Hello,

We sell roof mounting kits for solar modules and need an end clamp: the part that holds the outer frame of the first or last module in a row down on our rail. We expect to use 200,000 a year. It is a cheap item, bought by the carton, and looks matter little.

The module frames are 35 mm high, give or take 0.3 mm. Their maker wants the clamp to cover 8 to 12 mm of the frame's top and to hold at least 50 mm of its length. Modules measure up to 2 m², are held at four points and must stay down in 2,400 Pa of wind uplift.

Our slotted aluminium rail has a sliding nut for a stainless M8 socket head screw (ISO 4762, 13 mm head) with a DIN 7980 spring washer, 12.7 mm across. Installers have these already and tighten them to 11 N·m. The rail runs 30 mm past the last frame; please stay within 25 mm of the frame's side and 5 mm above its top. Each clamp should weigh under 50 g, as fitters carry them up by the bag.

It must last 25 years outdoors, from -40 to 85 °C, and come off with a hand tool when a module is changed. Frames and rails are earthed separately.

We have an ordinary metal shop with presses, saws, machining and welding, and the usual outside suppliers of castings, profiles, mouldings, forgings and coatings.

Regards,
Purchasing, mounting systems

The designer's answer:

**What the clamp has to carry**

1. **Wind.** 2,400 Pa on 2 m² is 4,800 N, or 1,200 N at each of four clamps.

2. **The screw.** With a torque coefficient of 0.25, 11 N·m in an M8 screw gives 11 / (0.25 × 0.008) = 5,500 N. This is larger than the wind load and is present from the first day, so it sizes the walls.

Below, distances outwards are from the frame's side and heights are from the rail's top.

**Keeping the clamp from tipping**

3. **One fixed height.** A two-piece clamp with adjustable height would suit several frames, but the brief has only one. The second piece would add a joint to the load path and another part to make. I choose one piece made for 35 mm.

4. **A lip, a web, a shelf and a foot.** The lip covers the frame, the web runs down its side, the shelf takes the screw and the foot stands on the rail beyond the screw. A plain Z shape without the foot is simpler, but uplift at the middle of the lip acts 15.5 mm from the screw. That is 18.6 N·m, which the screw would have to resist in bending: about 690 MPa on its 6.5 mm core, against 450 MPa proof for a common A2-70 screw. With the foot, the clamp is a beam on two supports and the screw pulls between them.

5. **Screw close to the web.** The hole's centre is 7.5 mm from the web's outer face. After the 0.5 mm corner radius this leaves a flat seat 14 mm across, enough for the 13 mm head and the 12.7 mm washer. Farther out, less of the pull would reach the lip. With the foot loaded at its centre and the lip 6 mm in from the frame's side, the lip gets 7.5 / 24 of 5,500 N, or 1.7 kN. With the foot loaded at its inner edge and the lip near its tip, it still gets 1.3 kN at nominal frame height, more than the 1.2 kN of wind.

**Making the lip land first**

6. **A hooked lip.** The lip's underside is 35 mm above the foot's tip at the root and 34.8 mm at the lip's tip. On a 35 mm frame the lip therefore touches while the foot is still 0.2 mm above the rail. The screw rocks the clamp by about 0.4° until the foot lands, then draws the lip flat.

7. **Reach of 10 mm.** Rocking and the bending of the web draw the lip back by about 0.3 mm, so about 9.7 mm of frame stays covered. On a frame 0.3 mm over size they take an estimated 0.6 mm, and the profile's own tolerance can take up to 0.3 mm more, which leaves 10 - 0.6 - 0.3 = 9.1 mm. An 8.5 mm lip would leave 7.6 mm there, 0.4 mm less than the frame maker wants. The lip thins from 2.8 mm at the web to 2.5 mm at its tip, as the bending falls off.

**Walls and length**

8. **Shelf 3.5 mm thick, clamp 80 mm long.** Bending is greatest across the hole. With the supports at their farthest edges, 20 and 8.5 mm from the screw, the moment is 5,500 × 20 × 8.5 / 28.5 = 33 N·m.
   - The section beside the 8.5 mm hole is 71.5 mm wide, so the stress is about 225 MPa with the load spread evenly along the clamp. It is higher near the screw, more so where the rail is narrower than the clamp.
   - A 3 mm shelf would see about 306 MPa.
   - A 70 mm clamp would see about 261 MPa.
   - Both exceed the 240 MPa proof strength of the chosen alloy.

9. **Web and foot 3 mm thick.** In the same case the lip carries 1.64 kN. That gives about 145 MPa at the lip's root and about 157 MPa in the web, bending and tension together.

**Material and process**

10. **Extruded aluminium 6061-T6, left bare.** The shape is the same along its whole length apart from one hole, so a die forms everything else. The year's clamps take about 8 tonnes of profile, which easily justifies a die.
    - Folded steel with 350 MPa proof strength would need to be about 2.8 mm thick for the same moment and would weigh about 110 g.
    - Common die-casting aluminium has about 140 MPa proof strength, too little for a 3.5 mm shelf.

11. **No teeth or earthing pin.** Earthing is done elsewhere, so the gripping face stays plain.

**Making it**

- **Extrude and age:** one open section with walls of 2.5 to 3.5 mm and no closed hollow, so a flat die is enough. Most corners have 0.5 mm radii, the heel under the web 1 mm and the lip's upper nose 1.5 mm.
- **Saw:** square cuts at 80 mm.
- **Drill:** one plain 8.5 mm hole at mid-length, in a jig. From above, the drill must be long enough to keep its chuck clear of the web, which stands 28 mm over the shelf; from below, only the foot is in the way, 6.5 mm deep.
- **Tumble:** removes burrs from the saw cuts and the hole. No coating follows.

**Bought parts**

- The clamp contains none. The M8 screw, spring washer and sliding nut come from the installer's kit.

**Fitting it on the roof**

1. Lay the module with 30 mm of rail past its frame.
2. Put the washer on the screw, pass the screw down through the shelf and start the nut.
3. Slide the nut into the rail and the web against the frame. The web sets the overlap and stops the clamp turning with the screw.
4. Check that the nut sits under both lips of the slot, then tighten to 11 N·m.
5. To remove a module, slacken the screw and slide the clamp away along the rail.

**Check against the brief**

| Target | Verdict |
|---|---|
| 35 mm frame | Met at nominal height. At 0.3 mm over, the clamp tilts about 1° (0.5 mm over 27.5 mm); grip at both limits is to be tested |
| Cover 8 to 12 mm | Met. About 9.7 mm at nominal sizes and an estimated 10 - 0.6 - 0.3 = 9.1 mm at the limits of frame and profile |
| Hold at least 50 mm of frame | Met, 80 mm |
| 2,400 Pa uplift | Not yet met on the smallest frames, otherwise to be tested. At nominal height and a torque coefficient of 0.25 the grip is at least 5,500 × 6.5 / 26.5 = 1.3 kN against 1.2 kN. On a frame 0.3 mm under size the estimate is 1.1 kN, less than the wind, and a screw with more friction gives less still. The frame can then lift slightly off the rail but stays held: with the foot on its outer edge, the wind needs 1,200 × 28.5 / 8.5 = 4.0 kN from the screw, less than the 5.5 kN it is tightened to. Before the die is ordered, the design must be changed to put the foot about 2 mm farther out, which lifts the 1.1 kN to about 1.3 kN. The test must show whether gusts work the screw loose |
| M8 screw and spring washer | Seat met, flat 14 mm across. Strength at 11 N·m is not shown: 225 MPa against 240 MPa leaves out the higher stress near the screw, so the shelf must be thicker (see the weak spots) |
| Within 25 mm of the frame's side | Met, 19.5 mm |
| Within 5 mm above the frame | Met at nominal height, 3 mm; a tilt of 1° adds well under 1 mm |
| Under 50 g | Met, 42 g |
| 25 years, -40 to 85 °C | To be tested, including how well the screw keeps its tension |
| Removable with a hand tool | Met, 6 mm hex key from above |
| 200,000 a year | To be tested: the volume suits an extrusion die, but sawing and drilling rates are not worked out |
| Cheap | Not costed |

**Weak spots**

- **The hole's edge yields slightly on first tightening.** Local stress there is an estimated 430 MPa. A 5 mm shelf would stay elastic but adds about 5 g to every clamp. The expected dish is a few thousandths of a millimetre, to be confirmed by test.
- **Greased screws.** At a torque coefficient of 0.2 the pull rises to 6.9 kN and the shelf's surface passes its proof strength across the full width in the worst case, at about 281 MPa. Screws must go in ungreased, and the buyer has yet to say whether they do. The shelf must grow to 4.5 mm, which brings this case to about 196 MPa even with the foot 2 mm farther out.
- **Other washers.** A 16 mm flat washer fouls the web, so the kit must keep the 12.7 mm spring washer.

design.py (build123d, millimetres) builds the pieces and their assembly, and ends with product, the parts list, where each made piece names the folder of its shop programs. Its other words: bodies: what moves as one, the first standing still; order: each copy with the way it comes from, and how far; stands: false if it is held, hung or bolted down; mounted: what a wall, door or bench holds; part_of: the larger machine; yearly: how many are made in a year; spec: the ratings, loads, sizes and flows of such a product; tools: tool points with their payload.

FILE: design.py
"""End clamp for a 35 mm solar module frame: a length of stepped aluminium extrusion with one screw hole."""
from math import asin, atan2, cos, degrees, hypot, sin

from build123d import *


LENGTH = 80
WALL = 3
SHELF_WALL = 3.5  # the shelf bends most, across the hole
GRIP = 35  # tip of the foot to the root of the lip: the height of the module frame that it holds
LIP_HOOK = 0.2  # the lip's tip hangs this far below its root: it lands before the foot, and the screw draws the lip flat
FOOT_HEIGHT = 10  # tip of the foot to the top of the shelf
SHELF_WIDTH = 16.5  # seats an ISO 4762 M8 head, 13 across, on its DIN 7980 spring washer, 12.7 across
LIP_REACH = 10  # keeps more than 8 mm of the frame covered at the limits of frame and profile
LIP_TIP = 2.5  # the lip thins to this from WALL
HOLE_D = 8.5  # clears the M8 screw into the rail's channel nut
HOLE_FROM_WEB = 7.5  # leaves a flat seat 14 across, clear of the radius between web and shelf
CORNER_R = 0.5
HEEL_R = 1  # outside, between web and shelf
NOSE_R = 1.5  # upper edge of the lip's tip

# As installed: x along the frame, y = 0 at the frame's side, z = 0 at the tip of the foot.
WIDTH = WALL + SHELF_WIDTH
HEEL_Z = FOOT_HEIGHT - SHELF_WALL
HOLE_Y = WALL + HOLE_FROM_WEB
TIP_Z = GRIP - LIP_HOOK

SECTION = [  # y, z and radius of each corner
    (WIDTH - WALL, 0, CORNER_R),  # foot
    (WIDTH, 0, CORNER_R),
    (WIDTH, FOOT_HEIGHT, CORNER_R),  # top of the shelf
    (WALL, FOOT_HEIGHT, CORNER_R),
    (WALL, GRIP + WALL, CORNER_R),  # top of the lip
    (-LIP_REACH, TIP_Z + LIP_TIP, NOSE_R),
    (-LIP_REACH, TIP_Z, CORNER_R),  # gripping face, plain
    (0, GRIP, CORNER_R),
    (0, HEEL_Z, HEEL_R),  # underside of the shelf
    (WIDTH - WALL, HEEL_Z, CORNER_R),
]

REST_DROP = LIP_REACH + HEEL_R - CORNER_R
REST_SPAN = TIP_Z + CORNER_R - HEEL_Z - HEEL_R
LEAN = atan2(REST_DROP, REST_SPAN) - asin((HEEL_R - CORNER_R) / hypot(REST_DROP, REST_SPAN))
REST_Z = HEEL_R - HEEL_R * cos(LEAN) - (HEEL_Z + HEEL_R) * sin(LEAN)
AT_REST = Location((0, 0, REST_Z), (90 - degrees(LEAN), 0, 0))
SCREW_AXIS = [0, -cos(LEAN), sin(LEAN)]  # away from the rail
LIP_MIDDLE = list((AT_REST * Pos(0, -LIP_REACH / 2, GRIP - LIP_HOOK / 2)).position)
SCREW_SEAT = list((AT_REST * Pos(0, HOLE_Y, FOOT_HEIGHT)).position)

UPLIFT = 1200  # newtons: 2400 Pa of wind on a module of 2 m2 in four clamps
PRELOAD = 5500  # newtons: the M8 screw at 11 N m


def make_end_clamp():
    with BuildPart() as clamp:
        with BuildSketch(Plane.YZ):
            with BuildLine():
                FilletPolyline([(y, z) for y, z, _ in SECTION], radius=[r for _, _, r in SECTION], close=True)
            make_face()
        extrude(amount=LENGTH / 2, both=True)
        with Locations((0, HOLE_Y, FOOT_HEIGHT)):
            Hole(HOLE_D / 2)
    return clamp.part


if __name__ == "__main__":
    end_clamp = make_end_clamp()
    assembly = Compound(children=[
        AT_REST * end_clamp,  # End clamp-1
    ])

product = {
    "name": "Solar module end clamp",
    "yearly": 200000,
    "part_of": "solar module mounting system",
    "stands": False,
    "mounted": ["End clamp-1"],  # bolted to the rail by the installer's M8 screw, spring washer and channel nut
    "pieces": {"End clamp": {"folder": "end_clamp", "material": "aluminium 6061-T6", "finish": "aluminium"}},
    "bodies": {"clamp": ["End clamp-1"]},
    "order": [{"put": ["End clamp-1"]}],
    "spec": {
        "size": [LENGTH, None, None],
        "grams": 42,
        "mates": [
            ["End clamp-1", "M8 clearance hole"],
            ["End clamp-1", f"solar module frame {GRIP}"],
            ["End clamp-1", "solar mounting rail top"],
        ],
        "swap": {"pull": SCREW_AXIS, "grip": "End clamp-1", "release": "M8 screw", "live": False, "tools": True},
        "loads": [
            {"on": "End clamp-1", "newtons": UPLIFT, "way": SCREW_AXIS, "at": LIP_MIDDLE},
            {"on": "End clamp-1", "newtons": PRELOAD, "way": [-v for v in SCREW_AXIS], "at": SCREW_SEAT},
        ],
    },
}
